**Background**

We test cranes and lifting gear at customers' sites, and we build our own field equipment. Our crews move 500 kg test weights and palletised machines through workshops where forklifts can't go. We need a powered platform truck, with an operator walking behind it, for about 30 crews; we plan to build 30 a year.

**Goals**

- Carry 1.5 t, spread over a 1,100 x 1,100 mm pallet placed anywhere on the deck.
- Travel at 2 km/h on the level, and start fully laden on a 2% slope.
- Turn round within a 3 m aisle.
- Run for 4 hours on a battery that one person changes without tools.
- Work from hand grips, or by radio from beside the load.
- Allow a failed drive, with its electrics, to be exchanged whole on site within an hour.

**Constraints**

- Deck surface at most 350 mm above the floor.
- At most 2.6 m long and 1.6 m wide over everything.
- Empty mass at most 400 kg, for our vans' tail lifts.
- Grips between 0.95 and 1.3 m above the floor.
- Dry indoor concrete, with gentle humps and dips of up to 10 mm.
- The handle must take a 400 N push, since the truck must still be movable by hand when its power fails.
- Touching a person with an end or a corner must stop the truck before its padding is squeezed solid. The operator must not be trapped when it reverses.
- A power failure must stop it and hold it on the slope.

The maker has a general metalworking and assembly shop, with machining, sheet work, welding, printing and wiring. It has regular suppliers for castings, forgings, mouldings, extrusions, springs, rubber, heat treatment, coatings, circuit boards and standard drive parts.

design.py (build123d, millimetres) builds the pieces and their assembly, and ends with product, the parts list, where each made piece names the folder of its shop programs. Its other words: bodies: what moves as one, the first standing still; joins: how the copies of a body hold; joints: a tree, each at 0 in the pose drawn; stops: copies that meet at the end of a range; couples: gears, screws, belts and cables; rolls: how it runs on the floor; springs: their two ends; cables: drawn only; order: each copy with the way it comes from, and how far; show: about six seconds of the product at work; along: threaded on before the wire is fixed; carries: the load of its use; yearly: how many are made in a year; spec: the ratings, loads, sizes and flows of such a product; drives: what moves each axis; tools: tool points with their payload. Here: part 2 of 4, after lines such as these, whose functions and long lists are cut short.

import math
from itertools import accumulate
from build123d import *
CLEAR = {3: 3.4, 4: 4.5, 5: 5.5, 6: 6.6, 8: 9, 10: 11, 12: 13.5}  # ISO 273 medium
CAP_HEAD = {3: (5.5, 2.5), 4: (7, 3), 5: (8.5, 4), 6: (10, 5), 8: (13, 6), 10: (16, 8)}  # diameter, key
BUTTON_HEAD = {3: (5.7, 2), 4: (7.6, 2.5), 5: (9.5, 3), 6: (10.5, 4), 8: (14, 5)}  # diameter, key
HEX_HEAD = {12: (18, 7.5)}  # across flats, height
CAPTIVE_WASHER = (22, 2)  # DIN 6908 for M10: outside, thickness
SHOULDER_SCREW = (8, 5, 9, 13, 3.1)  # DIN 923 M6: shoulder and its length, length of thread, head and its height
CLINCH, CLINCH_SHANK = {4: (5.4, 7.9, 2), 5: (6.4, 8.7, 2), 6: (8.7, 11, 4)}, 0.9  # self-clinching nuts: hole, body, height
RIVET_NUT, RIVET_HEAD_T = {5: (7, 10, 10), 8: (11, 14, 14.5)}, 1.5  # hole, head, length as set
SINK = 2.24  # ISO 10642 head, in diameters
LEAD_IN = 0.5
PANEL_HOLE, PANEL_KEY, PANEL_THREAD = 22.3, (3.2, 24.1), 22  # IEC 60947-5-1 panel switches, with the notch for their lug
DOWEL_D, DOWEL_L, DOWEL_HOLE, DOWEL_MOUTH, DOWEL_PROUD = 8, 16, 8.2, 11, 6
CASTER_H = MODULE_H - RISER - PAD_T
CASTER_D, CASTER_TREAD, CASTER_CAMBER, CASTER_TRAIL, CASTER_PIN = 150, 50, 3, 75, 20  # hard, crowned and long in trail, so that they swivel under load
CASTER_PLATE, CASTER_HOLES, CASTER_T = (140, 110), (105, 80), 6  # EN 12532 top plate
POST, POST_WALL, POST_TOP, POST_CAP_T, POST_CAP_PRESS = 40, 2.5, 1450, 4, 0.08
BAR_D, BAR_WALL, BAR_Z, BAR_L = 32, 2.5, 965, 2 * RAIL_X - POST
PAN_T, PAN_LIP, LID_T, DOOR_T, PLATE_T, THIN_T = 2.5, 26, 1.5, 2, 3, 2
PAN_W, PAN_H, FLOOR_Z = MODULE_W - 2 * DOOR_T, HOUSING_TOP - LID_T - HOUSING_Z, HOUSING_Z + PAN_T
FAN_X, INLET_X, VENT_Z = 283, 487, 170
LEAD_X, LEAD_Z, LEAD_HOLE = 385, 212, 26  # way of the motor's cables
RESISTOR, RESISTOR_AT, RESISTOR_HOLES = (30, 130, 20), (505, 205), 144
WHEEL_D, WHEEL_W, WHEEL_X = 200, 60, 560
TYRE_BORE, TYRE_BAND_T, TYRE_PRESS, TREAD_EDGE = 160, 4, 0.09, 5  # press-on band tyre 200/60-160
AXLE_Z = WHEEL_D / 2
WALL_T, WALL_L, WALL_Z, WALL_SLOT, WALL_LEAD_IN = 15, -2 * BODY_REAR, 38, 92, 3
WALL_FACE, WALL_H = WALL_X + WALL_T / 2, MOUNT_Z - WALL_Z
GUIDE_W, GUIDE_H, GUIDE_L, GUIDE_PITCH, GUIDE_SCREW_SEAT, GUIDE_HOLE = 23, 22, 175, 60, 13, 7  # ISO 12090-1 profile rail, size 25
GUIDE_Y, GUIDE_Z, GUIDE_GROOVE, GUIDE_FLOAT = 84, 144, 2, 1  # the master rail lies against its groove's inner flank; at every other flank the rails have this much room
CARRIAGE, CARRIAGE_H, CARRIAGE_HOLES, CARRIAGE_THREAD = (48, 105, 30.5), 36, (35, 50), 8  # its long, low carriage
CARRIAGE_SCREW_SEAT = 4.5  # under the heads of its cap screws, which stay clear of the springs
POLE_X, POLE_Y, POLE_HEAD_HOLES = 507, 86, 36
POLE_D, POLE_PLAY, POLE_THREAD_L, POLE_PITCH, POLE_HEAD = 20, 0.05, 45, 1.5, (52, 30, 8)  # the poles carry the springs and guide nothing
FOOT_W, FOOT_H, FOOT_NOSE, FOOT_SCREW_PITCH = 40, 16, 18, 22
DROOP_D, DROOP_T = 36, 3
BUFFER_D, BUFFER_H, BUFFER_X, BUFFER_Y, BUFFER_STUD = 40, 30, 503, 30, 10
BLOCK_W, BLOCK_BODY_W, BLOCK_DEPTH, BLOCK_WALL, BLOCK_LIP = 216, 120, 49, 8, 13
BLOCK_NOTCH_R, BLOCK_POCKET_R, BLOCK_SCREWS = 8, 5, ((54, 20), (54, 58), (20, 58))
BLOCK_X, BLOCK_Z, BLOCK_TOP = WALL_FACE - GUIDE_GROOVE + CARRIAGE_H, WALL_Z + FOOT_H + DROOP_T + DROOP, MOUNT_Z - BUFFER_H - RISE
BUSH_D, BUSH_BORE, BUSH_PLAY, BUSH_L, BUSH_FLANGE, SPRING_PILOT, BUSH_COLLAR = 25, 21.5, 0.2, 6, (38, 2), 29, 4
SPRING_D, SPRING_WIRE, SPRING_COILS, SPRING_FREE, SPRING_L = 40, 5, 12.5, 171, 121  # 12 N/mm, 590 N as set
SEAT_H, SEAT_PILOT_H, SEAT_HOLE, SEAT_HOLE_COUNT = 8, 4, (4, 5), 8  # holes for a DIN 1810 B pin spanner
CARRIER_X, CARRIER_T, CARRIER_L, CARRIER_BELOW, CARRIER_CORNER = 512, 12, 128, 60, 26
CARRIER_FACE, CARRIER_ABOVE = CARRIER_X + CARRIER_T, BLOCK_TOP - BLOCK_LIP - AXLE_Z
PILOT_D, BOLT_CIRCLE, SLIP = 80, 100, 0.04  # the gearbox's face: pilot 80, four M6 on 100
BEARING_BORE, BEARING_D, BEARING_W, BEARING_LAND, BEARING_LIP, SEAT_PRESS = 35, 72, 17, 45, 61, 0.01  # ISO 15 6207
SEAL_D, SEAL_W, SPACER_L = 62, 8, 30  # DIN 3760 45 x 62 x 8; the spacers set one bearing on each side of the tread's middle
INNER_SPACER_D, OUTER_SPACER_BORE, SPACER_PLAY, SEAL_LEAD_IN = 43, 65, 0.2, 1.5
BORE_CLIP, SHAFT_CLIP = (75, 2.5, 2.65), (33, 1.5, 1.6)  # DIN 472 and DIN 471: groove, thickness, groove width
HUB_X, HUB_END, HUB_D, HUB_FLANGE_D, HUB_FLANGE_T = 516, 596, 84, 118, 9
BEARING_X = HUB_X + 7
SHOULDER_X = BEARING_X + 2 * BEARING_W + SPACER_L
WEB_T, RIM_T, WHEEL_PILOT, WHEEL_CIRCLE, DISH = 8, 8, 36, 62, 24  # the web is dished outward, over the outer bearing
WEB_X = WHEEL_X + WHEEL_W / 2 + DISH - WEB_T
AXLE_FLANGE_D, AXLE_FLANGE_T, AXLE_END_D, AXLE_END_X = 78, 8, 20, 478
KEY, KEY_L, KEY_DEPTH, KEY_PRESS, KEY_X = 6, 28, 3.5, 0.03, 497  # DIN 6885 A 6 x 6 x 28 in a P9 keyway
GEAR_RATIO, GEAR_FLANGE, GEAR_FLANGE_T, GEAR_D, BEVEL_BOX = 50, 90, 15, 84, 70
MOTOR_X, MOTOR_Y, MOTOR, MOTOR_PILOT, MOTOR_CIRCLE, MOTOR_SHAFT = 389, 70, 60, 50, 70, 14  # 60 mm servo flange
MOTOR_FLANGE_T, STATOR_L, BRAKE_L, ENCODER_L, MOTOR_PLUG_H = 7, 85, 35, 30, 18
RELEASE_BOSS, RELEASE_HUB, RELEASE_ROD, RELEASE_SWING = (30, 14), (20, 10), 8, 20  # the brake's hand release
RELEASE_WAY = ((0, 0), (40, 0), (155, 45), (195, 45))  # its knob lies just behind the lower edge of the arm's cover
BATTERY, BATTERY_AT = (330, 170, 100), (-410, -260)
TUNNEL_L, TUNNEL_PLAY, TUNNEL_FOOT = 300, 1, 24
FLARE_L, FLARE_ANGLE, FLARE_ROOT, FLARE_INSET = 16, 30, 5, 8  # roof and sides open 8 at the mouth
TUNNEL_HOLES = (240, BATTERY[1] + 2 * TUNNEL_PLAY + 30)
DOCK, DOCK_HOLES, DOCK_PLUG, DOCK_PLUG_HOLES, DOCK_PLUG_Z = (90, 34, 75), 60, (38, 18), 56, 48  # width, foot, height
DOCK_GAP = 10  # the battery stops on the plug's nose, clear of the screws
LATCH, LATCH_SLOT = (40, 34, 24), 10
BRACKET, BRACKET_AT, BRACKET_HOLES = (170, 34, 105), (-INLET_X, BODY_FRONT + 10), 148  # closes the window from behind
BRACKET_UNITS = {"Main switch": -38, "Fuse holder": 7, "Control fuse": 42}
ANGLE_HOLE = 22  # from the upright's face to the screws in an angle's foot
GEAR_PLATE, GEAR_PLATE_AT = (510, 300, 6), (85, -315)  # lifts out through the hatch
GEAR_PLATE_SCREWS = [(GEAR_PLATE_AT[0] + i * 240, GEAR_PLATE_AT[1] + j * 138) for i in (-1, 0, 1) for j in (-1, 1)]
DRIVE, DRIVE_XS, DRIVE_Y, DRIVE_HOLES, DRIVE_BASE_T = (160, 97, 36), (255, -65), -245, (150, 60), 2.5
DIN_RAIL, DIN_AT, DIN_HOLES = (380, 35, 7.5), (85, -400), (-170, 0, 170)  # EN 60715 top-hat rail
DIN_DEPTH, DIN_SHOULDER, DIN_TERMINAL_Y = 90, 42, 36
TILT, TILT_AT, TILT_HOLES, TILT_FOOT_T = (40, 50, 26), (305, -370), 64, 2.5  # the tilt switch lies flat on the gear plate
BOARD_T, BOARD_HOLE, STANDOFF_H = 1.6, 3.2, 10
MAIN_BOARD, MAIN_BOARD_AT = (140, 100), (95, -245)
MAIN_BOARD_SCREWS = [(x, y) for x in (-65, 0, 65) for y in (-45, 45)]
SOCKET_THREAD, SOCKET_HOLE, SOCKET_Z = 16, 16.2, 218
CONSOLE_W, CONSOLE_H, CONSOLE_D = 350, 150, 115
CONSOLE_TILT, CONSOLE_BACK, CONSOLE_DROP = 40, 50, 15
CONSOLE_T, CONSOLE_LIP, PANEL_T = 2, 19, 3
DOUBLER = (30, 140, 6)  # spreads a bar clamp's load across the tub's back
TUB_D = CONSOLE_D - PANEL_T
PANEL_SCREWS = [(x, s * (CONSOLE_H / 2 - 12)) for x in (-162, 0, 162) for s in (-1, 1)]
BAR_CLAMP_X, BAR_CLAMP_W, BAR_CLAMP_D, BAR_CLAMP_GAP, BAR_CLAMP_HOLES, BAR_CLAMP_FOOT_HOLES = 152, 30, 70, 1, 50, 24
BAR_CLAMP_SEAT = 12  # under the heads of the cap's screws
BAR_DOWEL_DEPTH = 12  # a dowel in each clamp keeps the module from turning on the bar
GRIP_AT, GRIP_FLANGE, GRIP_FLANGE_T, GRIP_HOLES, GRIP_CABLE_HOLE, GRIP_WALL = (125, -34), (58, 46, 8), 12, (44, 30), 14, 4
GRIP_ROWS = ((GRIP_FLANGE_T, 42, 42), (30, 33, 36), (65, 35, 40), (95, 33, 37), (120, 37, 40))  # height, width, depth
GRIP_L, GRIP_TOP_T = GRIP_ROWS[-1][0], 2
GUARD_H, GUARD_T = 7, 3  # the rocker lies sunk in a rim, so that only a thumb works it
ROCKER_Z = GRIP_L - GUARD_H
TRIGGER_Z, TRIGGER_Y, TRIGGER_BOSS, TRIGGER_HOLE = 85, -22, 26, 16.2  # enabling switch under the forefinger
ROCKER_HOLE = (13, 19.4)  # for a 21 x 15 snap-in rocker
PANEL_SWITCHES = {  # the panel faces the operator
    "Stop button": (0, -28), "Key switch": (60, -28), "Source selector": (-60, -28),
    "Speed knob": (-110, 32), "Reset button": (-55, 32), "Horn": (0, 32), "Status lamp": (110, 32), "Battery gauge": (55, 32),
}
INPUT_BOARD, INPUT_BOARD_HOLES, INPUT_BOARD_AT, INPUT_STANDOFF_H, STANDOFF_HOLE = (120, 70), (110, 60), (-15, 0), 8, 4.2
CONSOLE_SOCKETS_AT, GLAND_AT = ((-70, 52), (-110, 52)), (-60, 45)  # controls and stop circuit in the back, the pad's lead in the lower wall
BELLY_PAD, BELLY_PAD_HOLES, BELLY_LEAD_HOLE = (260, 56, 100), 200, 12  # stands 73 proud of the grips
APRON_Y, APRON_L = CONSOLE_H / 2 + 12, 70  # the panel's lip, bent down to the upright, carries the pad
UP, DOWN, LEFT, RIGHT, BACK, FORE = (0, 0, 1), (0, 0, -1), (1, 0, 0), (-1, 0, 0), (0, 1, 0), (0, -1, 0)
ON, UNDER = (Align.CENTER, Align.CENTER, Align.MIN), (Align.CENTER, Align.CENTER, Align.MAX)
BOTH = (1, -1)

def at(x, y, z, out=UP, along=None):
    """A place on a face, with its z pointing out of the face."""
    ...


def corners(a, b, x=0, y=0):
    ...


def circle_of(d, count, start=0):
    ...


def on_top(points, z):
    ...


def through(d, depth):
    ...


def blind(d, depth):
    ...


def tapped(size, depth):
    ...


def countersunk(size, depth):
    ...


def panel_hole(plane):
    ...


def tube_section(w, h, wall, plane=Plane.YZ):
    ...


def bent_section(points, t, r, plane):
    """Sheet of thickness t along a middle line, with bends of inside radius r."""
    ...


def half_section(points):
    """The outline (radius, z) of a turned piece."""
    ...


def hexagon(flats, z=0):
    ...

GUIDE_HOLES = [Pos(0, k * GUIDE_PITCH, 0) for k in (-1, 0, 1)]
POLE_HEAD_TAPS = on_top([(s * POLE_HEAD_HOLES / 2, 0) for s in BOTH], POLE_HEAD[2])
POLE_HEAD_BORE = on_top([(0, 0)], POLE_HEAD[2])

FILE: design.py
def make_pole_head():
    with BuildPart() as head:
        with BuildSketch():
            RectangleRounded(*POLE_HEAD)
        extrude(amount=POLE_HEAD[2])
        for places, d in ((POLE_HEAD_BORE, POLE_D), (POLE_HEAD_TAPS, 6)):
            with Locations(*places):
                through(d, POLE_HEAD[2])
    return head.part


FOOT_REACH, FOOT_THREAD = POLE_X - WALL_FACE, 17
FOOT_TAPS = [at(-FOOT_REACH, s * FOOT_SCREW_PITCH / 2, FOOT_H / 2, RIGHT) for s in BOTH]
FOOT_SET_TAPS = [at(0, s * FOOT_W / 2, FOOT_H / 2, (0, s, 0)) for s in BOTH]  # the outer one takes the set screw


def make_pole_foot():
    with BuildPart() as foot:
        with BuildSketch() as outline:
            with Locations((-FOOT_REACH, 0)):
                Rectangle(FOOT_REACH + FOOT_NOSE, FOOT_W, align=(Align.MIN, Align.CENTER))
            fillet(outline.vertices().group_by(Axis.X)[-1], FOOT_NOSE / 2)
            Circle(POLE_D / 2, mode=Mode.SUBTRACT)
        extrude(amount=FOOT_H)
        chamfer(foot.faces().sort_by(Axis.Z)[-1].inner_wires().edges(), LEAD_IN)
        with Locations(*FOOT_TAPS):
            tapped(8, FOOT_THREAD)
        with Locations(*FOOT_SET_TAPS):
            through(6, FOOT_W / 2)
    return foot.part


def make_droop_washer():
    with BuildPart() as washer:
        Cylinder(DROOP_D / 2, DROOP_T, align=ON)
        Hole((POLE_D + 0.5) / 2)
    return washer.part


# The slide block is drawn about the axle, with z running outward from the carriages.
BLOCK_LOW, BLOCK_HIGH, BLOCK_SEAT, BLOCK_SEAT_W, BLOCK_THREAD = BLOCK_Z - AXLE_Z, BLOCK_TOP - AXLE_Z, CARRIER_X - BLOCK_X, CARRIER_L + 2, 15
BLOCK_MID = (BLOCK_LOW + BLOCK_HIGH) / 2
BLOCK_TAP_POINTS = [(s * x, y) for x, y in BLOCK_SCREWS for s in BOTH]
BLOCK_TAPS = on_top(BLOCK_TAP_POINTS, BLOCK_SEAT)
BLOCK_CARRIAGES = [(s * GUIDE_Y, BLOCK_LOW + CARRIAGE[1] / 2) for s in BOTH]
BLOCK_CARRIAGE_BOLTS = on_top([p for carriage_at in BLOCK_CARRIAGES for p in corners(*CARRIAGE_HOLES, *carriage_at)], BLOCK_WALL)
BLOCK_COUNTERBORE = CAP_HEAD[6][0] + 2 * LEAD_IN
BLOCK_BUFFER_TAPS = [at(s * BUFFER_Y, BLOCK_HIGH, BUFFER_X - BLOCK_X, BACK) for s in BOTH]
BLOCK_BUSH_HOLES = [at(s * POLE_Y, BLOCK_LOW, POLE_X - BLOCK_X, FORE) for s in BOTH]


def make_slide_block():
    """A saddle over the gearbox: both carriages on its one flat back, a spring on the floor of each side pocket, and a lip that the carrier bears against."""
    with BuildPart() as block:
        with BuildSketch():
            with Locations((0, BLOCK_MID)):
                Rectangle(BLOCK_W, BLOCK_HIGH - BLOCK_LOW)
            RectangleRounded(WALL_SLOT, WALL_SLOT, BLOCK_NOTCH_R, mode=Mode.SUBTRACT)
        extrude(amount=BLOCK_DEPTH)
        with BuildSketch(Plane.XY.offset(BLOCK_WALL)):
            with Locations(*[(s * BLOCK_BODY_W, BLOCK_LOW + BLOCK_WALL) for s in BOTH]):
                RectangleRounded(BLOCK_BODY_W, BLOCK_W, BLOCK_POCKET_R, align=(Align.CENTER, Align.MIN))
        extrude(amount=BLOCK_DEPTH, mode=Mode.SUBTRACT)
        with Locations((0, CARRIER_ABOVE, BLOCK_SEAT)):
            Box(BLOCK_SEAT_W, BLOCK_W, BLOCK_DEPTH, align=(Align.CENTER, Align.MAX, Align.MIN), mode=Mode.SUBTRACT)
        for places, size, length in ((BLOCK_TAPS, 6, BLOCK_THREAD), (BLOCK_BUFFER_TAPS, 8, BUFFER_STUD + 1)):
            with Locations(*places):
                tapped(size, length)
        with Locations(*BLOCK_CARRIAGE_BOLTS):
            CounterBoreHole(CLEAR[6] / 2, BLOCK_COUNTERBORE / 2, BLOCK_WALL - CARRIAGE_SCREW_SEAT, BLOCK_WALL)
        with Locations(*BLOCK_BUSH_HOLES):
            through(BUSH_D, BLOCK_WALL)
    return block.part


BUSH_TOP = BUSH_FLANGE[1] + BUSH_COLLAR


def make_bush():
    """Seats and centres the spring, and runs clear of the pole."""
    bore, r, flange, collar = BUSH_BORE / 2, (BUSH_D - BUSH_PLAY) / 2, BUSH_FLANGE[0] / 2, SPRING_PILOT / 2
    with BuildPart() as bush:
        revolve(half_section([(bore, -BUSH_L), (r - LEAD_IN, -BUSH_L), (r, LEAD_IN - BUSH_L), (r, 0), (flange - LEAD_IN, 0), (flange, LEAD_IN), (flange, BUSH_FLANGE[1]),
                              (collar, BUSH_FLANGE[1]), (collar, BUSH_TOP - LEAD_IN), (collar - LEAD_IN, BUSH_TOP), (bore, BUSH_TOP)]))
    return bush.part


def make_spring():
    with BuildPart() as spring:
        Cylinder(SPRING_D / 2, SPRING_L, align=ON)
        Hole(SPRING_D / 2 - SPRING_WIRE)
    return spring.part


SEAT_HOLES = [at(x, y, SEAT_H / 2, (x, y, 0), UP) for x, y in circle_of(SPRING_D, SEAT_HOLE_COUNT)]


def make_spring_seat():
    """A nut on the pole that sets the wheel's load."""
    r, pilot = SPRING_D / 2, SPRING_PILOT / 2
    with BuildPart() as seat:
        revolve(half_section([(POLE_D / 2, -SEAT_PILOT_H), (pilot - LEAD_IN, -SEAT_PILOT_H), (pilot, LEAD_IN - SEAT_PILOT_H), (pilot, 0), (r, 0), (r, SEAT_H), (POLE_D / 2, SEAT_H)]))
        with Locations(*SEAT_HOLES):
            blind(*SEAT_HOLE)
    return seat.part


def make_lock_ring():
    with BuildPart() as lock:
        Cylinder(SPRING_D / 2, SEAT_H, align=ON)
        Hole(POLE_D / 2)
        with Locations(*SEAT_HOLES):
            blind(*SEAT_HOLE)
    return lock.part


CARRIER_BLOCK_SINKS = on_top(BLOCK_TAP_POINTS, CARRIER_T)
CARRIER_GEAR_SINKS = on_top(circle_of(BOLT_CIRCLE, 4, 45), CARRIER_T)
CARRIER_HUB_TAPS = on_top(circle_of(BOLT_CIRCLE, 4), CARRIER_T)


def carrier_outline():
    with BuildSketch() as outline:
        with Locations((0, -CARRIER_BELOW)):
            Rectangle(CARRIER_L, CARRIER_BELOW + CARRIER_ABOVE, align=(Align.CENTER, Align.MIN))
        chamfer(outline.vertices().group_by(Axis.Y)[0], CARRIER_CORNER)
    return outline.sketch


def make_carrier():
    """Gearbox and hub share its one bore."""
    with BuildPart() as carrier:
        extrude(carrier_outline(), CARRIER_T)
        Hole(PILOT_D / 2)
        chamfer(carrier.edges().filter_by(GeomType.CIRCLE), LEAD_IN)
        with Locations(*CARRIER_BLOCK_SINKS, *CARRIER_GEAR_SINKS):
            countersunk(6, CARRIER_T)
        with Locations(*CARRIER_HUB_TAPS):
            through(8, CARRIER_T)
    return carrier.part


# ================================================================ hub, axle and wheel: z runs outward, for hub and axle from the hub's inner end
HUB_L, HUB_FLANGE_Z = HUB_END - HUB_X, CARRIER_FACE - HUB_X
BEARING_Z, SHOULDER_Z = BEARING_X - HUB_X, SHOULDER_X - HUB_X
HUB_BOLTS = on_top(circle_of(BOLT_CIRCLE, 4), HUB_FLANGE_Z + HUB_FLANGE_T)


def make_hub():
    spigot, flange, bore, seal = (PILOT_D - SLIP) / 2, HUB_FLANGE_D / 2, BEARING_D / 2, SEAL_D / 2
    top = HUB_FLANGE_Z + HUB_FLANGE_T
    with BuildPart() as hub:
        revolve(half_section([(bore + LEAD_IN, 0), (spigot - LEAD_IN, 0), (spigot, LEAD_IN), (spigot, HUB_FLANGE_Z), (flange - LEAD_IN, HUB_FLANGE_Z), (flange, HUB_FLANGE_Z + LEAD_IN),
                              (flange, top - LEAD_IN), (flange - LEAD_IN, top), (HUB_D / 2, top), (HUB_D / 2, HUB_L - 1), (HUB_D / 2 - 1, HUB_L),
                              (seal + LEAD_IN, HUB_L), (seal, HUB_L - LEAD_IN), (seal, SHOULDER_Z), (bore, SHOULDER_Z), (bore, LEAD_IN)]))
        with Locations((0, 0, BEARING_Z)):
            through(BORE_CLIP[0], BORE_CLIP[2])
        with Locations(*HUB_BOLTS):
            through(CLEAR[8], HUB_FLANGE_T)
    return hub.part


def make_inner_spacer():
    with BuildPart() as spacer:
        Cylinder(INNER_SPACER_D / 2, SPACER_L, align=ON)
        Hole((BEARING_BORE + SPACER_PLAY) / 2)
    return spacer.part


def make_outer_spacer():
    with BuildPart() as spacer:
        Cylinder((BEARING_D - SPACER_PLAY) / 2, SPACER_L, align=ON)
        Hole(OUTER_SPACER_BORE / 2)
    return spacer.part


AXLE_END_Z, WEB_Z, KEY_Z = AXLE_END_X - HUB_X, WEB_X - HUB_X, KEY_X - HUB_X
AXLE_FLANGE_Z, AXLE_TIP_Z = WEB_Z - AXLE_FLANGE_T, WEB_Z + WEB_T - 1
AXLE_TAPS = on_top(circle_of(WHEEL_CIRCLE, 6), WEB_Z)


def make_axle():
    end, seat, land, flange, pilot = (AXLE_END_D - SLIP) / 2, (BEARING_BORE + SEAT_PRESS) / 2, BEARING_LAND / 2, AXLE_FLANGE_D / 2, (WHEEL_PILOT - SLIP) / 2
    with BuildPart() as axle:
        revolve(half_section([(0, AXLE_END_Z), (end - 1, AXLE_END_Z), (end, AXLE_END_Z + 1), (end, 0), (seat - 1, 0), (seat, 1), (seat, SHOULDER_Z),
                              (land - LEAD_IN, SHOULDER_Z), (land, SHOULDER_Z + SEAL_LEAD_IN), (land, AXLE_FLANGE_Z),
                              (flange - LEAD_IN, AXLE_FLANGE_Z), (flange, AXLE_FLANGE_Z + LEAD_IN),
                              (flange, WEB_Z - LEAD_IN), (flange - LEAD_IN, WEB_Z), (pilot, WEB_Z), (pilot, AXLE_TIP_Z - 1), (pilot - 1, AXLE_TIP_Z), (0, AXLE_TIP_Z)]))
        with BuildSketch(Plane.XY.offset(BEARING_Z)):
            Circle(BEARING_BORE)
            Circle(SHAFT_CLIP[0] / 2, mode=Mode.SUBTRACT)
        extrude(amount=-SHAFT_CLIP[2], mode=Mode.SUBTRACT)
        with BuildSketch(Plane.YZ.offset(AXLE_END_D / 2 - KEY_DEPTH)):
            with Locations((0, KEY_Z)):
                SlotOverall(KEY_L, KEY - KEY_PRESS, rotation=90)
        extrude(amount=KEY, mode=Mode.SUBTRACT)
        with Locations(*AXLE_TAPS):
            through(8, AXLE_FLANGE_T)
    return axle.part


CORE_D, CORE_BORE, CORE_W, CORE_LEAD_IN = TYRE_BORE + TYRE_PRESS, TYRE_BORE - 2 * RIM_T, WHEEL_W + DISH, 1
CORE_CONE_D = TYRE_BORE - RIM_T  # where the dish leaves the rim's outer face, at 45 degrees
CORE_BOLTS = on_top(circle_of(WHEEL_CIRCLE, 6), CORE_W)


def make_wheel_core():
    web, bore, cone = CORE_W - WEB_T, CORE_BORE / 2, CORE_CONE_D / 2
    with BuildPart() as core:
        revolve(half_section([(bore + 1, 0), (CORE_D / 2, 0), (CORE_D / 2, WHEEL_W - CORE_LEAD_IN), (CORE_D / 2 - CORE_LEAD_IN, WHEEL_W), (cone, WHEEL_W), (cone - DISH, CORE_W),
                              (WHEEL_PILOT / 2, CORE_W), (WHEEL_PILOT / 2, web + LEAD_IN), (WHEEL_PILOT / 2 + LEAD_IN, web),
                              (bore - DISH, web), (bore, web - DISH), (bore, 1)]))
        with Locations(*CORE_BOLTS):
            through(CLEAR[8], WEB_T)
    return core.part


# ================================================================ battery bay and gear plate
def make_battery_tunnel():
    y, z = BATTERY[1] / 2 + TUNNEL_PLAY + THIN_T / 2, BATTERY[2] + TUNNEL_PLAY + THIN_T / 2
    points = [(-y - TUNNEL_FOOT, THIN_T / 2), (-y, THIN_T / 2), (-y, z), (y, z), (y, THIN_T / 2), (y + TUNNEL_FOOT, THIN_T / 2)]
    root, along, out = -TUNNEL_L / 2 - FLARE_ROOT, FLARE_L * math.cos(math.radians(FLARE_ANGLE)), FLARE_L * math.sin(math.radians(FLARE_ANGLE))
    with BuildPart() as tunnel:
        extrude(bent_section([(-a, b) for a, b in points], THIN_T, THIN_T, Plane.YZ), TUNNEL_L / 2, both=True)
        extrude(bent_section([(-TUNNEL_L / 2, z), (root, z), (root - along, z + out)], THIN_T, THIN_T, Plane.XZ), y - FLARE_INSET, both=True)
        for s in BOTH:
            flap = bent_section([(-TUNNEL_L / 2, s * y), (root, s * y), (root - along, s * (y + out))], THIN_T, THIN_T, Plane.XY.offset(z / 2))
            extrude(flap, z / 2 - FLARE_INSET, both=True)
        with Locations(*on_top(corners(*TUNNEL_HOLES), THIN_T)):
            through(CLEAR[5], THIN_T)
    return tunnel.part


def angle_section(foot, height):
    """An angle whose upright's outer face lies at x = 0."""
    return bent_section([(THIN_T / 2, height), (THIN_T / 2, THIN_T / 2), (foot, THIN_T / 2)], THIN_T, THIN_T, Plane.XZ)


DOCK_BOLTS = [at(0, s * DOCK_PLUG_HOLES / 2, DOCK_PLUG_Z, RIGHT) for s in BOTH]


def make_battery_dock():
    with BuildPart() as dock:
        extrude(angle_section(*DOCK[1:]), DOCK[0] / 2, both=True)
        with Locations(*on_top([(ANGLE_HOLE, s * DOCK_HOLES / 2) for s in BOTH], THIN_T)):
            through(CLEAR[5], THIN_T)
        with BuildSketch(Plane.YZ):
            with Locations((0, DOCK_PLUG_Z)):
                RectangleRounded(DOCK_PLUG[0] + 1, DOCK_PLUG[1] + 1, THIN_T)
        extrude(amount=THIN_T, mode=Mode.SUBTRACT)
        with Locations(*DOCK_BOLTS):
            through(CLEAR[4], THIN_T)
    return dock.part


def make_battery_latch():
    """Slotted, so that it is pushed up against the battery before its screw is tightened."""
    with BuildPart() as latch:
        extrude(angle_section(*LATCH[1:]), LATCH[0] / 2, both=True)
        with BuildSketch():
            with Locations((ANGLE_HOLE, 0)):
                SlotOverall(LATCH_SLOT, CLEAR[5])
        extrude(amount=THIN_T, mode=Mode.SUBTRACT)
    return latch.part


BRACKET_FACES = {name: at(0, y, VENT_Z - FLOOR_Z, RIGHT) for name, y in BRACKET_UNITS.items()}


def make_switch_bracket():
    with BuildPart() as bracket:
        extrude(angle_section(*BRACKET[1:]), BRACKET[0] / 2, both=True)
        with Locations(*on_top([(ANGLE_HOLE, s * BRACKET_HOLES / 2) for s in BOTH], THIN_T)):
            through(CLEAR[5], THIN_T)
        for face in BRACKET_FACES.values():
            extrude(panel_hole(Plane(face)), -THIN_T, mode=Mode.SUBTRACT)
    return bracket.part


DRIVE_SCREWS = [p for x in DRIVE_XS for p in corners(*DRIVE_HOLES, x, DRIVE_Y)]
DIN_SCREWS = [(DIN_AT[0] + x, DIN_AT[1]) for x in DIN_HOLES]
TILT_SCREWS = [(TILT_AT[0], TILT_AT[1] + s * TILT_HOLES / 2) for s in BOTH]
STANDOFFS = [(MAIN_BOARD_AT[0] + x, MAIN_BOARD_AT[1] + y) for x, y in MAIN_BOARD_SCREWS]
GEAR_PLATE_HOLES = {  # by diameter: clear for M5, tapped M4 and M3
    d: on_top([(x - GEAR_PLATE_AT[0], y - GEAR_PLATE_AT[1]) for x, y in points], GEAR_PLATE[2])
    for d, points in ((CLEAR[5], GEAR_PLATE_SCREWS), (4, DRIVE_SCREWS + DIN_SCREWS + TILT_SCREWS), (3, STANDOFFS))
}


def make_gear_plate():
    """Spreads the drives' heat into the pan."""
    with BuildPart() as plate:
        with BuildSketch():
            RectangleRounded(*GEAR_PLATE[:2], GEAR_PLATE[2])
        extrude(amount=GEAR_PLATE[2])
        for d, places in GEAR_PLATE_HOLES.items():
            with Locations(*places):
                through(d, GEAR_PLATE[2])
    return plate.part


def board_outline(size, holes):
    with BuildSketch() as outline:
        Rectangle(*size)
        with Locations(*holes):
            Circle(BOARD_HOLE / 2, mode=Mode.SUBTRACT)
    return outline.sketch


def make_main_board():
    with BuildPart() as board:
        extrude(board_outline(MAIN_BOARD, MAIN_BOARD_SCREWS), BOARD_T)
    return board.part


def make_input_board():
    with BuildPart() as board:
        extrude(board_outline(INPUT_BOARD, corners(*INPUT_BOARD_HOLES)), BOARD_T)
    return board.part


# ================================================================ control module, about the middle of the tub's back
TUB_LIP_NUTS = on_top(PANEL_SCREWS, TUB_D)
TUB_CLAMP_BOLTS = on_top([(s * BAR_CLAMP_X, -CONSOLE_DROP + t * BAR_CLAMP_FOOT_HOLES / 2) for s in BOTH for t in BOTH], CONSOLE_T)
TUB_STANDOFFS = corners(*INPUT_BOARD_HOLES, *INPUT_BOARD_AT)
TUB_SOCKETS = [at(x, y, 0, DOWN) for x, y in CONSOLE_SOCKETS_AT]
TUB_GLAND = at(GLAND_AT[0], CONSOLE_H / 2, GLAND_AT[1], BACK)


def make_console_tub():
    y, z0, z1, lip = (CONSOLE_H - CONSOLE_T) / 2, CONSOLE_T / 2, TUB_D - CONSOLE_T / 2, CONSOLE_H / 2 - CONSOLE_LIP
    with BuildPart() as tub:
        extrude(bent_section([(-lip, z1), (-y, z1), (-y, z0), (y, z0), (y, z1), (lip, z1)], CONSOLE_T, CONSOLE_T, Plane.YZ), CONSOLE_W / 2, both=True)
        for places, d in ((TUB_LIP_NUTS, CLINCH[4][0]), (TUB_CLAMP_BOLTS, CLEAR[6]), (on_top(TUB_STANDOFFS, CONSOLE_T), STANDOFF_HOLE), ([*TUB_SOCKETS, TUB_GLAND], SOCKET_HOLE)):
            with Locations(*places):
                through(d, CONSOLE_T)
    return tub.part


def make_console_end():
    with BuildPart() as end:
        with BuildSketch() as outline:
            Rectangle(CONSOLE_H - 2 * CONSOLE_T, TUB_D - 2 * CONSOLE_T, align=(Align.CENTER, Align.MIN))
            fillet(outline.vertices(), CONSOLE_T)
            with Locations((0, TUB_D - 2 * CONSOLE_T)):
                Rectangle(CONSOLE_H - 2 * CONSOLE_LIP - 1, CONSOLE_T, align=(Align.CENTER, Align.MIN))
        extrude(amount=CONSOLE_T)
    return end.part


def make_doubler():
    with BuildPart() as doubler:
        with BuildSketch():
            RectangleRounded(*DOUBLER[:2], CONSOLE_T)
            with Locations(*[(0, -CONSOLE_DROP + s * BAR_CLAMP_FOOT_HOLES / 2) for s in BOTH]):
                Circle(CLEAR[6] / 2, mode=Mode.SUBTRACT)
        extrude(amount=DOUBLER[2])
    return doubler.part


GRIPS = [(s * GRIP_AT[0], GRIP_AT[1]) for s in BOTH]
GRIP_SCREWS = [p for x, y in GRIPS for p in corners(*GRIP_HOLES, x, y)]
APRON_BEND = Pos(0, APRON_Y, PANEL_T / 2) * Rot(-CONSOLE_TILT, 0, 0)
APRON = APRON_BEND * Pos(0, APRON_L - BELLY_PAD[1] / 2 - PANEL_T, PANEL_T / 2)
APRON_BOLTS = [APRON * at(s * BELLY_PAD_HOLES / 2, 0, -PANEL_T, DOWN) for s in BOTH]


def make_console_panel():
    tip = (APRON_BEND * Pos(0, APRON_L, 0)).position
    with BuildPart() as panel:
        with BuildSketch():
            RectangleRounded(CONSOLE_W, CONSOLE_H, 2 * CONSOLE_T)
            for points, d in ((PANEL_SCREWS, CLEAR[4]), (GRIP_SCREWS, CLEAR[5]), (GRIPS, GRIP_CABLE_HOLE)):
                with Locations(*points):
                    Circle(d / 2, mode=Mode.SUBTRACT)
        extrude(amount=PANEL_T)
        extrude(bent_section([(CONSOLE_H / 2, PANEL_T / 2), (APRON_Y, PANEL_T / 2), (tip.Y, tip.Z)], PANEL_T, PANEL_T, Plane.YZ), BELLY_PAD[0] / 2, both=True)
        for places, d in ((APRON_BOLTS, CLEAR[5]), ([APRON], BELLY_LEAD_HOLE)):
            with Locations(*places):
                through(d, PANEL_T)
        for x, y in PANEL_SWITCHES.values():
            extrude(panel_hole(Plane(at(x, y, 0))), PANEL_T, mode=Mode.SUBTRACT)
    return panel.part


GRIP_INSERT = (6, 10)  # hole and length of an M5 heat-set insert
TRIGGER = at(0, TRIGGER_Y, TRIGGER_Z, FORE)


def grip_body(wall):
    with BuildPart() as body:
        for z, w, d in GRIP_ROWS:
            with BuildSketch(Plane.XY.offset(z - (GUARD_H + GRIP_TOP_T if wall and z == GRIP_L else 0))):
                Ellipse(w / 2 - wall, d / 2 - wall)
        loft()
    return body.part


def make_grip():
    with BuildPart() as grip:
        with BuildSketch():
            RectangleRounded(*GRIP_FLANGE)
        extrude(amount=GRIP_FLANGE_T)
        add(grip_body(0))
        with Locations(TRIGGER):
            Cylinder(TRIGGER_BOSS / 2, -TRIGGER_Y, align=UNDER)
        add(grip_body(GRIP_WALL), mode=Mode.SUBTRACT)
        Cylinder(GRIP_CABLE_HOLE, GRIP_FLANGE_T, align=ON, mode=Mode.SUBTRACT)
        with BuildSketch(Plane.XY.offset(ROCKER_Z)):
            Ellipse(*[size / 2 - GUARD_T for size in GRIP_ROWS[-1][1:]])
        extrude(amount=2 * GUARD_H, mode=Mode.SUBTRACT)
        with Locations((0, 0, ROCKER_Z)):
            Box(*ROCKER_HOLE, 2 * GRIP_TOP_T, align=UNDER, mode=Mode.SUBTRACT)
        with Locations(TRIGGER):
            through(TRIGGER_HOLE, GRIP_TOP_T)
            with Locations((0, 0, -GRIP_TOP_T)):
                through(TRIGGER_HOLE + 2 * GRIP_TOP_T, -TRIGGER_Y - GRIP_TOP_T)
        with Locations(*[at(x, y, 0, DOWN) for x, y in corners(*GRIP_HOLES)]):
            through(GRIP_INSERT[0], GRIP_FLANGE_T)
    return grip.part


BAR_CLAMP_THREAD = 14
BAR_CLAMP_TAPS = [at(s * BAR_CLAMP_HOLES / 2, BAR_CLAMP_GAP / 2, BAR_CLAMP_W / 2, FORE) for s in BOTH]

BAR_CLAMP_FOOT_TAPS = [at(s * BAR_CLAMP_FOOT_HOLES / 2, CONSOLE_BACK, BAR_CLAMP_W / 2, BACK) for s in BOTH]
BAR_CLAMP_DOWEL = [at(0, BAR_D / 2, BAR_CLAMP_W / 2, FORE)]
BAR_CAP_BOLTS = [at(s * BAR_CLAMP_HOLES / 2, -BAR_CLAMP_SEAT, BAR_CLAMP_W / 2, FORE) for s in BOTH]


def make_bar_clamp():
    with BuildPart() as clamp:
        with BuildSketch() as outline:
            Circle(BAR_CLAMP_D / 2)
            Rectangle(2 * BAR_CLAMP_FOOT_HOLES, CONSOLE_BACK, align=(Align.CENTER, Align.MIN))
            fillet(outline.vertices().filter_by_position(Axis.Y, BAR_D / 2, BAR_CLAMP_D / 2), BAR_CLAMP_SEAT)
            Circle(BAR_D / 2, mode=Mode.SUBTRACT)
            split(bisect_by=Plane.XZ.offset(-BAR_CLAMP_GAP / 2), keep=Keep.BOTTOM)
        extrude(amount=BAR_CLAMP_W)
        with Locations(*BAR_CLAMP_TAPS, *BAR_CLAMP_FOOT_TAPS):
            tapped(6, BAR_CLAMP_THREAD)
        with Locations(*BAR_CLAMP_DOWEL), Locations((0, 0, 1)):
            blind(DOWEL_D, BAR_DOWEL_DEPTH + 2)
    return clamp.part


def make_bar_cap():
    with BuildPart() as cap:
        with BuildSketch():
            Circle(BAR_CLAMP_D / 2)
            Circle(BAR_D / 2, mode=Mode.SUBTRACT)
            split(bisect_by=Plane.XZ.offset(BAR_CLAMP_GAP / 2), keep=Keep.TOP)
        extrude(amount=BAR_CLAMP_W)
        with Locations(*BAR_CAP_BOLTS):
            through(CLEAR[6], BAR_CLAMP_SEAT)
            Cylinder(CAP_HEAD[6][0] / 2 + LEAD_IN, BAR_CLAMP_D / 2, align=ON, mode=Mode.SUBTRACT)
    return cap.part


# ================================================================ standard parts
def cap_screw(size, length):
    head, key = CAP_HEAD[size]
    with BuildPart() as screw:
        Cylinder(size / 2, length, align=UNDER)
        Cylinder(head / 2, size, align=ON)
        extrude(hexagon(key, size), -0.55 * size, mode=Mode.SUBTRACT)
    return screw.part


def washer_screw(size, length):
    """A cap screw with its captive washer, whose underside lies at z = 0."""
    with BuildPart() as screw:
        with Locations((0, 0, CAPTIVE_WASHER[1])):
            add(cap_screw(size, length))
        Cylinder(CAPTIVE_WASHER[0] / 2, CAPTIVE_WASHER[1], align=ON)
    return screw.part


def shoulder_screw(size):
    shoulder, shoulder_l, length, head, height = SHOULDER_SCREW
    with BuildPart() as screw:
        revolve(half_section([(0, -length), (size / 2, -length), (size / 2, 0), (shoulder / 2, 0), (shoulder / 2, shoulder_l),
                              (head / 2, shoulder_l), (head / 2, shoulder_l + height), (0, shoulder_l + height)]))
        with Locations((0, 0, shoulder_l + height)):
            Box(head, height / 2, height / 2, align=UNDER, mode=Mode.SUBTRACT)
    return screw.part


def button_screw(size, length):
    (head, key), height = BUTTON_HEAD[size], 0.55 * size
    with BuildPart() as screw:
        with BuildSketch(Plane.XZ):
            with BuildLine():
                Polyline((0.3 * head, height), (0, height), (0, -length), (size / 2, -length), (size / 2, 0), (head / 2, 0), (head / 2, 0.15 * height))
                RadiusArc((head / 2, 0.15 * height), (0.3 * head, height), -head / 2)
            make_face()
        revolve()
        extrude(hexagon(key * 0.95, height), -0.6 * height, mode=Mode.SUBTRACT)
    return screw.part


def countersunk_screw(size, length):
    head = SINK * size / 2
    with BuildPart() as screw:
        revolve(half_section([(0, 0), (0, -length), (size / 2, -length), (size / 2, size / 2 - head), (head, 0)]))
        extrude(hexagon(BUTTON_HEAD[size][1]), -0.4 * size, mode=Mode.SUBTRACT)
    return screw.part


def hex_bolt(size, length):
    with BuildPart() as bolt:
        Cylinder(size / 2, length, align=UNDER)
        extrude(hexagon(HEX_HEAD[size][0]), HEX_HEAD[size][1])
    return bolt.part


def set_screw(size, length):
    with BuildPart() as screw:
        Cylinder(size / 2, length, align=UNDER)
        extrude(hexagon(size / 2), -size / 2, mode=Mode.SUBTRACT)
    return screw.part


def thumb_screw(size, length):
    """DIN 464."""
    with BuildPart() as screw:
        revolve(half_section([(0, -length), (size / 2, -length), (size / 2, 0), (size, 0), (size, 1.5 * size), (2 * size, 1.5 * size), (2 * size, 2.3 * size), (0, 2.3 * size)]))
    return screw.part


def nut(size, flats, height):
    with BuildPart() as body:
        extrude(hexagon(flats), height)
        Hole(size / 2)
    return body.part


def nyloc_nut(size, flats):
    with BuildPart() as body:
        extrude(hexagon(flats), 0.8 * size)
        Cylinder(0.45 * flats, 1.25 * size, align=ON)
        Hole(size / 2)
    return body.part


def clinch_nut(size):
    shank, outside, height = CLINCH[size]
    with BuildPart() as body:
        Cylinder(outside / 2, height, align=ON)
        Cylinder(shank / 2, CLINCH_SHANK, align=UNDER)
        Hole(size / 2)
    return body.part


def rivet_nut(size, wall, flat=False):
    """As set, with its bulge behind the wall. Its head's top face lies at z = 0."""
    (barrel, head), length = (d / 2 for d in RIVET_NUT[size][:2]), RIVET_NUT[size][2]
    back = -wall - RIVET_HEAD_T * flat
    with BuildPart() as body:
        revolve(half_section([(size / 2, 0), (head, 0), *[(head, -RIVET_HEAD_T)] * flat, (barrel, -RIVET_HEAD_T), (barrel, back),
                              (head - 0.5, back), (head - 0.5, back - 1.5), (barrel, back - 1.5), (barrel, -length), (size / 2, -length)]))
    return body.part


def ring(bore, outside, width, align=ON):
    with BuildPart() as body:
        Cylinder(outside / 2, width, align=align)
        Hole(bore / 2)
    return body.part


def dowel():
    with BuildPart() as pin:
        Cylinder(DOWEL_D / 2, DOWEL_L, align=ON)
        chamfer(pin.edges().filter_by(GeomType.CIRCLE), DOWEL_D / 10)
    return pin.part


def circlip(bore, outside, thickness):
    with BuildPart() as clip:
        Cylinder(outside / 2, thickness, align=UNDER)
        Hole(bore / 2)
        Box(outside, bore / 5, thickness, align=(Align.MIN, Align.CENTER, Align.MAX), mode=Mode.SUBTRACT)
    return clip.part


def bearing_outer_ring():
    """With its balls and seals."""
    inside, lip, outside = BEARING_LAND / 2 + 0.05, BEARING_LIP / 2, BEARING_D / 2
    with BuildPart() as outer:
        revolve(half_section([(inside, 0.5), (lip, 0.5), (lip, 0), (outside, 0), (outside, BEARING_W), (lip, BEARING_W), (lip, BEARING_W - 0.5), (inside, BEARING_W - 0.5)]))
    return outer.part


def shaft_seal():
    lip, case = BEARING_LAND / 2, SEAL_D / 2
    with BuildPart() as seal:
        revolve(half_section([(lip, 2), (lip + 2, 1), (lip + 2, SEAL_W - 2), (case - 2, SEAL_W - 2), (case - 2, 0), (case, 0), (case, SEAL_W), (lip + 1, SEAL_W)]))
    return seal.part


def shaft_key():
    with BuildPart() as key:
        with BuildSketch(Plane.YZ):
            SlotOverall(KEY_L, KEY, rotation=90)
        extrude(amount=KEY)
    return key.part


def buffer():
    with BuildPart() as body:
        Cylinder(BUFFER_D / 2, BUFFER_H, align=ON)
        Cylinder(4, BUFFER_STUD, align=UNDER)
    return body.part


def grommet(wall):
    bore, groove, lip = LEAD_HOLE / 2 - 2, LEAD_HOLE / 2, LEAD_HOLE / 2 + 2
    with BuildPart() as body:
        revolve(half_section([(bore, 2), (lip, 2), (lip, 0), (groove, 0), (groove, -wall), (lip, -wall), (lip, -wall - 2), (bore, -wall - 2)]))
    return body.part


def cable_bush(hole, wall, nose=1.5):
    """Its barb snaps out behind the wall."""
    bore, shank, barb, flange = hole / 2 - 0.8, hole / 2 - 0.05, hole / 2 + 0.35, hole / 2 + 1.5
    with BuildPart() as bush:
        revolve(half_section([(bore, 1), (flange, 1), (flange, 0), (shank, 0), (shank, -wall), (barb, -wall), (shank - 0.2, -wall - nose), (bore, -wall - nose)]))
    return bush.part


def post_cap():
    plug = POST - 2 * POST_WALL + POST_CAP_PRESS
    with BuildPart() as cap:
        with BuildSketch():
            RectangleRounded(POST, POST, 2 * POST_WALL)
        extrude(amount=POST_CAP_T)
        fillet(cap.edges().group_by(Axis.Z)[-1], POST_CAP_T / 2)
        extrude(tube_section(plug, plug, POST_WALL / 2, Plane.XY), -POST / 2)
    return cap.part


# ================================================================ bought units
CASTER_RACE, CASTER_CROWN, CASTER_AXLE_Z, CASTER_LEG_X = (80, 10), (88, 12), CASTER_D / 2 - CASTER_H, CASTER_TREAD / 2 + 2
CASTER_CROWN_Z = -CASTER_T - CASTER_RACE[1]


def caster_plate():
    with BuildPart() as plate:
        with BuildSketch():
            RectangleRounded(*CASTER_PLATE, 2 * CASTER_T)
            with Locations(*corners(*CASTER_HOLES)):
                Circle(CLEAR[12] / 2, mode=Mode.SUBTRACT)
        extrude(amount=-CASTER_T)
        Cylinder(CASTER_RACE[0] / 2, -CASTER_CROWN_Z, align=UNDER)
        Cylinder(CASTER_PIN / 2, CASTER_CROWN[1] - CASTER_CROWN_Z + 1, align=UNDER)
        with Locations((0, 0, CASTER_CROWN_Z - CASTER_CROWN[1] - 0.1)):
            Cylinder(CASTER_PIN, CASTER_T, align=UNDER)
    return plate.part


def caster_fork():
    top = CASTER_CROWN_Z - CASTER_CROWN[1] / 2
    with BuildPart() as fork:
        with Locations((0, 0, CASTER_CROWN_Z)):
            Cylinder(CASTER_CROWN[0] / 2, CASTER_CROWN[1], align=UNDER)
            Hole(CASTER_PIN / 2 + 0.05)
        with BuildSketch(Plane.YZ.offset(CASTER_LEG_X), Plane.YZ.offset(-CASTER_LEG_X - CASTER_T)):
            Polygon((-28, top), (CASTER_TRAIL - 18, CASTER_AXLE_Z - 12), (CASTER_TRAIL + 21, CASTER_AXLE_Z + 4), (34, top), align=None)
            with Locations((CASTER_TRAIL, CASTER_AXLE_Z)):
                Circle(22)
        extrude(amount=CASTER_T)
        with Locations(at(0, CASTER_TRAIL, CASTER_AXLE_Z, LEFT)):
            Cylinder(CASTER_PIN / 2, 2 * (CASTER_LEG_X + 2 * CASTER_T))
    return fork.part


def caster_wheel():
    shoulder, half = CASTER_D / 2 - CASTER_CAMBER, CASTER_TREAD / 2
    with BuildPart() as wheel:
        with BuildSketch(Plane.XZ):
            with BuildLine():
                Polyline((shoulder, -half), (0, -half), (0, half), (shoulder, half))
                ThreePointArc((shoulder, half), (CASTER_D / 2, 0), (shoulder, -half))
            make_face()
        revolve()
        with Locations(at(0, 0, CASTER_TREAD / 2), at(0, 0, -CASTER_TREAD / 2, DOWN)):
            through(CASTER_D - 40, CASTER_TREAD / 3)
        Cylinder(CASTER_D / 5, 2 * CASTER_LEG_X - 0.2)
        Hole(CASTER_PIN / 2 + 0.05)
    return wheel.part


def tread():
    with BuildPart() as tyre:
        Cylinder(WHEEL_D / 2, WHEEL_W, align=ON)
        fillet(tyre.edges().filter_by(GeomType.CIRCLE), TREAD_EDGE)
        Hole(TYRE_BORE / 2 + TYRE_BAND_T)
    return tyre.part


GUIDE_WAIST, GUIDE_RUN = (3, 6, 12), 0.04  # depth, height and level of the ball tracks; the carriage's play


def guide_section(play):
    with BuildSketch(Plane.XZ) as section:
        Rectangle(GUIDE_W + 2 * play, GUIDE_H + play, align=(Align.CENTER, Align.MIN))
        with Locations(*[(s * (GUIDE_W / 2 + play), GUIDE_WAIST[2]) for s in BOTH]):
            Rectangle(2 * GUIDE_WAIST[0], GUIDE_WAIST[1] - 2 * play, mode=Mode.SUBTRACT)
    return section.sketch


def guide_rail():
    with BuildPart() as rail:
        extrude(guide_section(0), GUIDE_L / 2, both=True)
        with Locations(*GUIDE_HOLES), Locations((0, 0, GUIDE_H)):
            CounterBoreHole(GUIDE_HOLE / 2, CAP_HEAD[6][0] / 2 + LEAD_IN, GUIDE_H - GUIDE_SCREW_SEAT, GUIDE_H)
    return rail.part


CARRIAGE_TAPS = on_top(corners(*CARRIAGE_HOLES), CARRIAGE_H)


def carriage():
    """With its balls and end seals, drawn about the foot of its rail."""
    with BuildPart() as body:
        with Locations((0, 0, CARRIAGE_H)):
            Box(*CARRIAGE, align=UNDER)
        extrude(guide_section(GUIDE_RUN), GUIDE_L / 2, both=True, mode=Mode.SUBTRACT)
        with Locations(*CARRIAGE_TAPS):
            through(6, CARRIAGE_THREAD)
    return body.part


GEAR_AXIS_Z = MOTOR_X - CARRIER_X
GEAR_SLEEVE, GEAR_SLEEVE_L, GEAR_PLANETS, GEAR_SHAFT, GEAR_COUPLING, GEAR_PILOT_H, RUN = 36, 40, (66, 30), 12, (26, 35), 3, 0.1
GEAR_MOTOR_TAPS = [at(MOTOR_Y, y, GEAR_AXIS_Z + z, LEFT) for y, z in circle_of(MOTOR_CIRCLE, 4, 45)]
GEAR_PINION, GEAR_PINION_Z = (28, 10), 48
MOTOR_THREAD, MOTOR_SHAFT_L, MOTOR_KEY, ROTOR_D = 12, 30, 5, 30


def gearbox_case():
    with BuildPart() as case:
        with BuildSketch():
            RectangleRounded(GEAR_FLANGE, GEAR_FLANGE, 6)
            with Locations(*circle_of(BOLT_CIRCLE, 4, 45)):
                Circle(3, mode=Mode.SUBTRACT)
        extrude(amount=-GEAR_FLANGE_T)
        Cylinder((PILOT_D - SLIP) / 2, GEAR_PILOT_H, align=ON)
        Cylinder(GEAR_D / 2, -GEAR_AXIS_Z - BEVEL_BOX / 2, align=UNDER)
        with Locations((0, 0, GEAR_AXIS_Z)):
            Box(BEVEL_BOX, BEVEL_BOX, BEVEL_BOX)
            Box(MOTOR_Y, MOTOR, MOTOR, align=(Align.MIN, Align.CENTER, Align.CENTER))
        with Locations((0, 0, GEAR_PILOT_H)):
            through(GEAR_SLEEVE + RUN, GEAR_PILOT_H + GEAR_SLEEVE_L)
            through(GEAR_SHAFT + RUN, GEAR_PILOT_H - GEAR_AXIS_Z + GEAR_SHAFT)
        with Locations((0, 0, RUN - GEAR_SLEEVE_L)):
            through(GEAR_PLANETS[0] + 1, GEAR_PLANETS[1] + 2 * RUN)
        with Locations(at(MOTOR_Y, 0, GEAR_AXIS_Z, LEFT)):
            through(MOTOR_PILOT + SLIP, GEAR_PILOT_H + 1)
            through(GEAR_COUPLING[0] + RUN, GEAR_COUPLING[1] + RUN)
            through(GEAR_SHAFT + RUN, MOTOR_Y)
            with Locations((0, 0, RUN - GEAR_PINION_Z)):
                through(GEAR_PINION[0] + 1, GEAR_PINION[1] + 2 * RUN)
        with Locations(*GEAR_MOTOR_TAPS):
            through(5, MOTOR_THREAD)
    return case.part


def gearbox_output():
    with BuildPart() as output:
        with Locations((0, 0, GEAR_PILOT_H)):
            Cylinder(GEAR_SLEEVE / 2, GEAR_PILOT_H + GEAR_SLEEVE_L, align=UNDER)
        with Locations((0, 0, -GEAR_SLEEVE_L)):
            Cylinder(GEAR_PLANETS[0] / 2, GEAR_PLANETS[1], align=UNDER)
            Cylinder(GEAR_SHAFT / 2, GEAR_SHAFT / 2 - GEAR_AXIS_Z - GEAR_SLEEVE_L, align=UNDER)
        with Locations((0, 0, GEAR_PILOT_H)):
            through(AXLE_END_D, GEAR_SLEEVE_L)
            Box(AXLE_END_D / 2 + KEY - KEY_DEPTH + 0.3, KEY, GEAR_SLEEVE_L, align=(Align.MIN, Align.CENTER, Align.MAX), mode=Mode.SUBTRACT)
    return output.part


def gearbox_input():
    with BuildPart() as pinion:
        with Locations((0, 0, GEAR_PILOT_H + 2)):
            Cylinder(GEAR_COUPLING[0] / 2, GEAR_COUPLING[1] - GEAR_PILOT_H - 2, align=ON)
            Cylinder(GEAR_SHAFT / 2, MOTOR_Y - GEAR_SHAFT / 2 - GEAR_PILOT_H - 3, align=ON)
        with Locations((0, 0, GEAR_PINION_Z)):
            Cone(GEAR_PINION[0] / 2, GEAR_PINION[0] / 3, GEAR_PINION[1], align=ON)
        Cylinder(MOTOR_SHAFT / 2, MOTOR_SHAFT_L + 1, align=ON, mode=Mode.SUBTRACT)
        Box(MOTOR_SHAFT / 2 + 2.3, MOTOR_KEY, MOTOR_SHAFT_L + 1, align=(Align.MIN, Align.CENTER, Align.MIN), mode=Mode.SUBTRACT)
    return pinion.part


MOTOR_PLUGS = {"power": (-11, -STATOR_L + 20, 11), "brake": (0, -STATOR_L - BRAKE_L / 2, 8), "encoder": (11, -STATOR_L - BRAKE_L - ENCODER_L / 2, 10)}  # x, z, width
MOTOR_PLUG_L, MOTOR_LEAD_Y = 24, MOTOR / 2 + MOTOR_PLUG_H / 2


def motor_section(z):
    with BuildSketch(Plane.XY.offset(z)) as section:
        RegularPolygon(MOTOR / 2, 8, major_radius=False, rotation=22.5)
    return section.sketch


def motor_plug(name):
    x, z, w = MOTOR_PLUGS[name]
    with Locations((x, MOTOR / 2 - 6, z)):
        Box(w, MOTOR_PLUG_H + 6, MOTOR_PLUG_L, align=(Align.CENTER, Align.MIN, Align.CENTER))


def motor_stator():
    with BuildPart() as stator:
        with BuildSketch():
            RectangleRounded(MOTOR, MOTOR, 4)
            with Locations(*circle_of(MOTOR_CIRCLE, 4, 45)):
                Circle(CLEAR[5] / 2, mode=Mode.SUBTRACT)
        extrude(amount=-MOTOR_FLANGE_T)
        extrude(motor_section(0), -STATOR_L)
        Cylinder(MOTOR_PILOT / 2, GEAR_PILOT_H, align=ON)
        motor_plug("power")
        Hole((MOTOR_SHAFT + RUN) / 2)
        with Locations((0, 0, -STATOR_L / 2)):
            Cylinder(ROTOR_D / 2 + 0.5, STATOR_L - 20 + 2 * RUN, mode=Mode.SUBTRACT)
    return stator.part


RELEASE = at(0, -(MOTOR + RELEASE_BOSS[1]) / 2, -STATOR_L - BRAKE_L / 2, BACK)


def motor_brake():
    """The release lever leaves its boss to either side."""
    with BuildPart() as brake:
        extrude(motor_section(-STATOR_L), -BRAKE_L)
        motor_plug("brake")
        Hole((MOTOR_SHAFT + RUN) / 2)
        with Locations(RELEASE):
            Cylinder(RELEASE_BOSS[0] / 2, RELEASE_BOSS[1])
            Cylinder((RELEASE_HUB[0] + RUN) / 2, RELEASE_HUB[1] + RUN, mode=Mode.SUBTRACT)
            with Locations(*[Rot(0, 0, angle) for angle in (0, RELEASE_SWING, 180 - RELEASE_SWING, 180)]):
                Box(RELEASE_BOSS[0], RELEASE_ROD, RELEASE_ROD + RUN, align=(Align.MIN, Align.CENTER, Align.CENTER), mode=Mode.SUBTRACT)
    return brake.part


def brake_lever():
    """Its cam lifts the brake off and latches at the end of the swing."""
    with BuildPart() as lever:
        with BuildLine(Plane.XZ):
            FilletPolyline(*RELEASE_WAY, radius=3 * RELEASE_ROD)
        with BuildSketch(Plane.YZ):
            Circle(RELEASE_ROD / 2)
        sweep()
        Cylinder(RELEASE_HUB[0] / 2, RELEASE_HUB[1])
        with Locations((RELEASE_WAY[-1][0], 0, RELEASE_WAY[-1][1])):
            Sphere(RELEASE_HUB[0] / 2)
    return lever.part


def motor_encoder():
    with BuildPart() as encoder:
        extrude(motor_section(-STATOR_L - BRAKE_L), -ENCODER_L)
        chamfer(encoder.edges().group_by(Axis.Z)[0], 2)
        motor_plug("encoder")
        with Locations((0, 0, -STATOR_L - BRAKE_L)):
            through(MOTOR_SHAFT + RUN, ENCODER_L / 2 + 1)
    return encoder.part


def motor_rotor():
    with BuildPart() as rotor:
        with Locations((0, 0, MOTOR_SHAFT_L)):
            Cylinder(MOTOR_SHAFT / 2, MOTOR_SHAFT_L + STATOR_L + BRAKE_L + ENCODER_L / 2, align=UNDER)
        with Locations((0, 0, -STATOR_L / 2)):
            Cylinder(ROTOR_D / 2, STATOR_L - 20)
        with Locations((0, 0, MOTOR_SHAFT_L - 2)):
            Box(MOTOR_SHAFT / 2 + 2, MOTOR_KEY, 20, align=(Align.MIN, Align.CENTER, Align.MAX))
    return rotor.part


def braking_resistor():
    with BuildPart() as resistor:
        Box(*RESISTOR, align=ON)
        with Locations((0, 0, RESISTOR[2])), GridLocations(RESISTOR[0] / 5, 0, 4, 1):
            Box(2, RESISTOR[1], 2, align=UNDER, mode=Mode.SUBTRACT)
        Box(RESISTOR[0], RESISTOR_HOLES + 12, THIN_T, align=ON)
        with Locations(*on_top([(0, s * RESISTOR_HOLES / 2) for s in BOTH], THIN_T)):
            through(CLEAR[4], THIN_T)
    return resistor.part


DOCK_NOSE, DOCK_FLANGE_T, DOCK_TAIL = 15, 7, 22


def battery():
    """The charging socket lies below its handle, so that it is charged in place or on the bench."""
    with BuildPart() as pack:
        Box(*BATTERY, align=ON)
        fillet(pack.edges().filter_by(Axis.X), 5)
        chamfer(pack.edges().group_by(Axis.X)[-1], 3)
        with Locations(at(-BATTERY[0] / 2, BATTERY[1] / 3, BATTERY[2] / 3, RIGHT)):
            Cylinder(13, 4, align=ON)
            Cylinder(9, 20, mode=Mode.SUBTRACT)
        with Locations(at(BATTERY[0] / 2, 0, DOCK_PLUG_Z, LEFT)):
            Box(DOCK_PLUG[0] + 0.4, DOCK_PLUG[1] + 0.4, DOCK_NOSE, align=UNDER, mode=Mode.SUBTRACT)
        with BuildSketch(Plane.XY.offset(0.65 * BATTERY[2])):
            with Locations((-BATTERY[0] / 2, 0)):
                RectangleRounded(68, 120, 12)
                RectangleRounded(50, 100, 5, mode=Mode.SUBTRACT)
        extrude(amount=12)
    return pack.part


def battery_plug():
    with BuildPart() as plug:
        with Locations((0, 0, -DOCK_NOSE - DOCK_GAP - THIN_T)):
            Box(*DOCK_PLUG, DOCK_NOSE + DOCK_GAP + THIN_T + DOCK_TAIL, align=ON)
        chamfer(plug.edges().group_by(Axis.Z)[0], 2)
        Box(DOCK_PLUG_HOLES + 12, DOCK_PLUG[1] + 6, DOCK_FLANGE_T, align=ON)
        with Locations(*on_top([(s * DOCK_PLUG_HOLES / 2, 0) for s in BOTH], DOCK_FLANGE_T)):
            through(4, DOCK_FLANGE_T)
    return plug.part


MAIN_SWITCH, PANEL_BARREL, PANEL_BODY, PANEL_NUT, SOCKET_NUT = 46, 14, 42, (25, 3), (19, 3)


def panel_lug(align):
    Box(PANEL_KEY[0] - 0.2, PANEL_KEY[1] - PANEL_HOLE / 2 - 0.2, THIN_T - 0.2, align=(Align.CENTER, Align.MIN, align))


def main_switch():
    with BuildPart() as switch:
        Box(MAIN_SWITCH, MAIN_SWITCH, MAIN_SWITCH, align=UNDER)
        Cylinder(PANEL_THREAD / 2, PANEL_BARREL, align=ON)
        panel_lug(Align.MIN)
        Box(6, PANEL_THREAD - 3, PANEL_BARREL + 24, align=ON)
    return switch.part


DRIVE_TERMINALS = {"supply": (-48, -36), "safety": (-16, -36), "bus in": (16, -36), "bus out": (48, -36), "resistor": (-45, 36), "power": (0, 36), "encoder": (45, 36)}
TERMINAL = (26, 12, 10)


def servo_drive():
    with BuildPart() as drive:
        Box(*DRIVE[:2], DRIVE_BASE_T, align=ON)
        with Locations(*on_top(corners(*DRIVE_HOLES), DRIVE_BASE_T)):
            through(CLEAR[4], DRIVE_BASE_T)
        Box(DRIVE_HOLES[0] - 14, *DRIVE[1:], align=ON)
        with Locations((0, 0, DRIVE[2])):
            with GridLocations(10, 0, 12, 1):
                Box(4, DRIVE[1] / 2, 2, align=UNDER, mode=Mode.SUBTRACT)
            with Locations(*DRIVE_TERMINALS.values()):
                Box(*TERMINAL, align=ON)
    return drive.part


def tilt_switch():
    with BuildPart() as switch:
        Box(*TILT, align=ON)
        fillet(switch.edges().filter_by(Axis.Z), TILT_FOOT_T)
        with BuildSketch():
            RectangleRounded(TILT[0], TILT_HOLES + 14, TILT_FOOT_T)
            with Locations(*[(0, s * TILT_HOLES / 2) for s in BOTH]):
                Circle(CLEAR[4] / 2, mode=Mode.SUBTRACT)
        extrude(amount=TILT_FOOT_T)
    return switch.part


def din_rail():
    length, width, height = DIN_RAIL
    with BuildPart() as rail:
        with BuildSketch(Plane.YZ):
            Rectangle(width - 8, height, align=(Align.CENTER, Align.MIN))
            with Locations((0, height)):
                Rectangle(width, 1, align=(Align.CENTER, Align.MAX))
                Rectangle(width - 10, height - 1, align=(Align.CENTER, Align.MAX), mode=Mode.SUBTRACT)
        extrude(amount=length / 2, both=True)
        with Locations(*on_top([(x, 0) for x in DIN_HOLES], 1)):
            through(CLEAR[4], 1)
    return rail.part


def din_unit(width, height, depth=DIN_DEPTH):
    """A rail-mounted device, with its terminals on its two shoulders and its clip under the rail's lips."""
    lip, top = DIN_RAIL[1] / 2, DIN_RAIL[2]
    with BuildPart() as unit:
        with BuildSketch(Plane.YZ):
            with Locations((0, top)):
                Rectangle(depth, min(height, DIN_SHOULDER), align=(Align.CENTER, Align.MIN))
                Rectangle(depth / 2, height, align=(Align.CENTER, Align.MIN))
            for s in BOTH:
                hook = [(s * lip, top), (s * lip, top - 1), (s * (lip - 0.6), top - 1), (s * (lip + 0.5), top - 4), (s * (lip + 2), top - 4), (s * (lip + 2), top)]
                Polygon(*hook[::s], align=None)
        extrude(amount=width / 2, both=True)
    return unit.part


STANDOFF_STUD, STANDOFF_THREAD = 5, 7


def board_standoff():
    with BuildPart() as standoff:
        extrude(hexagon(5.5), STANDOFF_H)
        Cylinder(1.5, STANDOFF_STUD, align=UNDER)
        with Locations((0, 0, STANDOFF_H)):
            through(3, STANDOFF_THREAD)
    return standoff.part
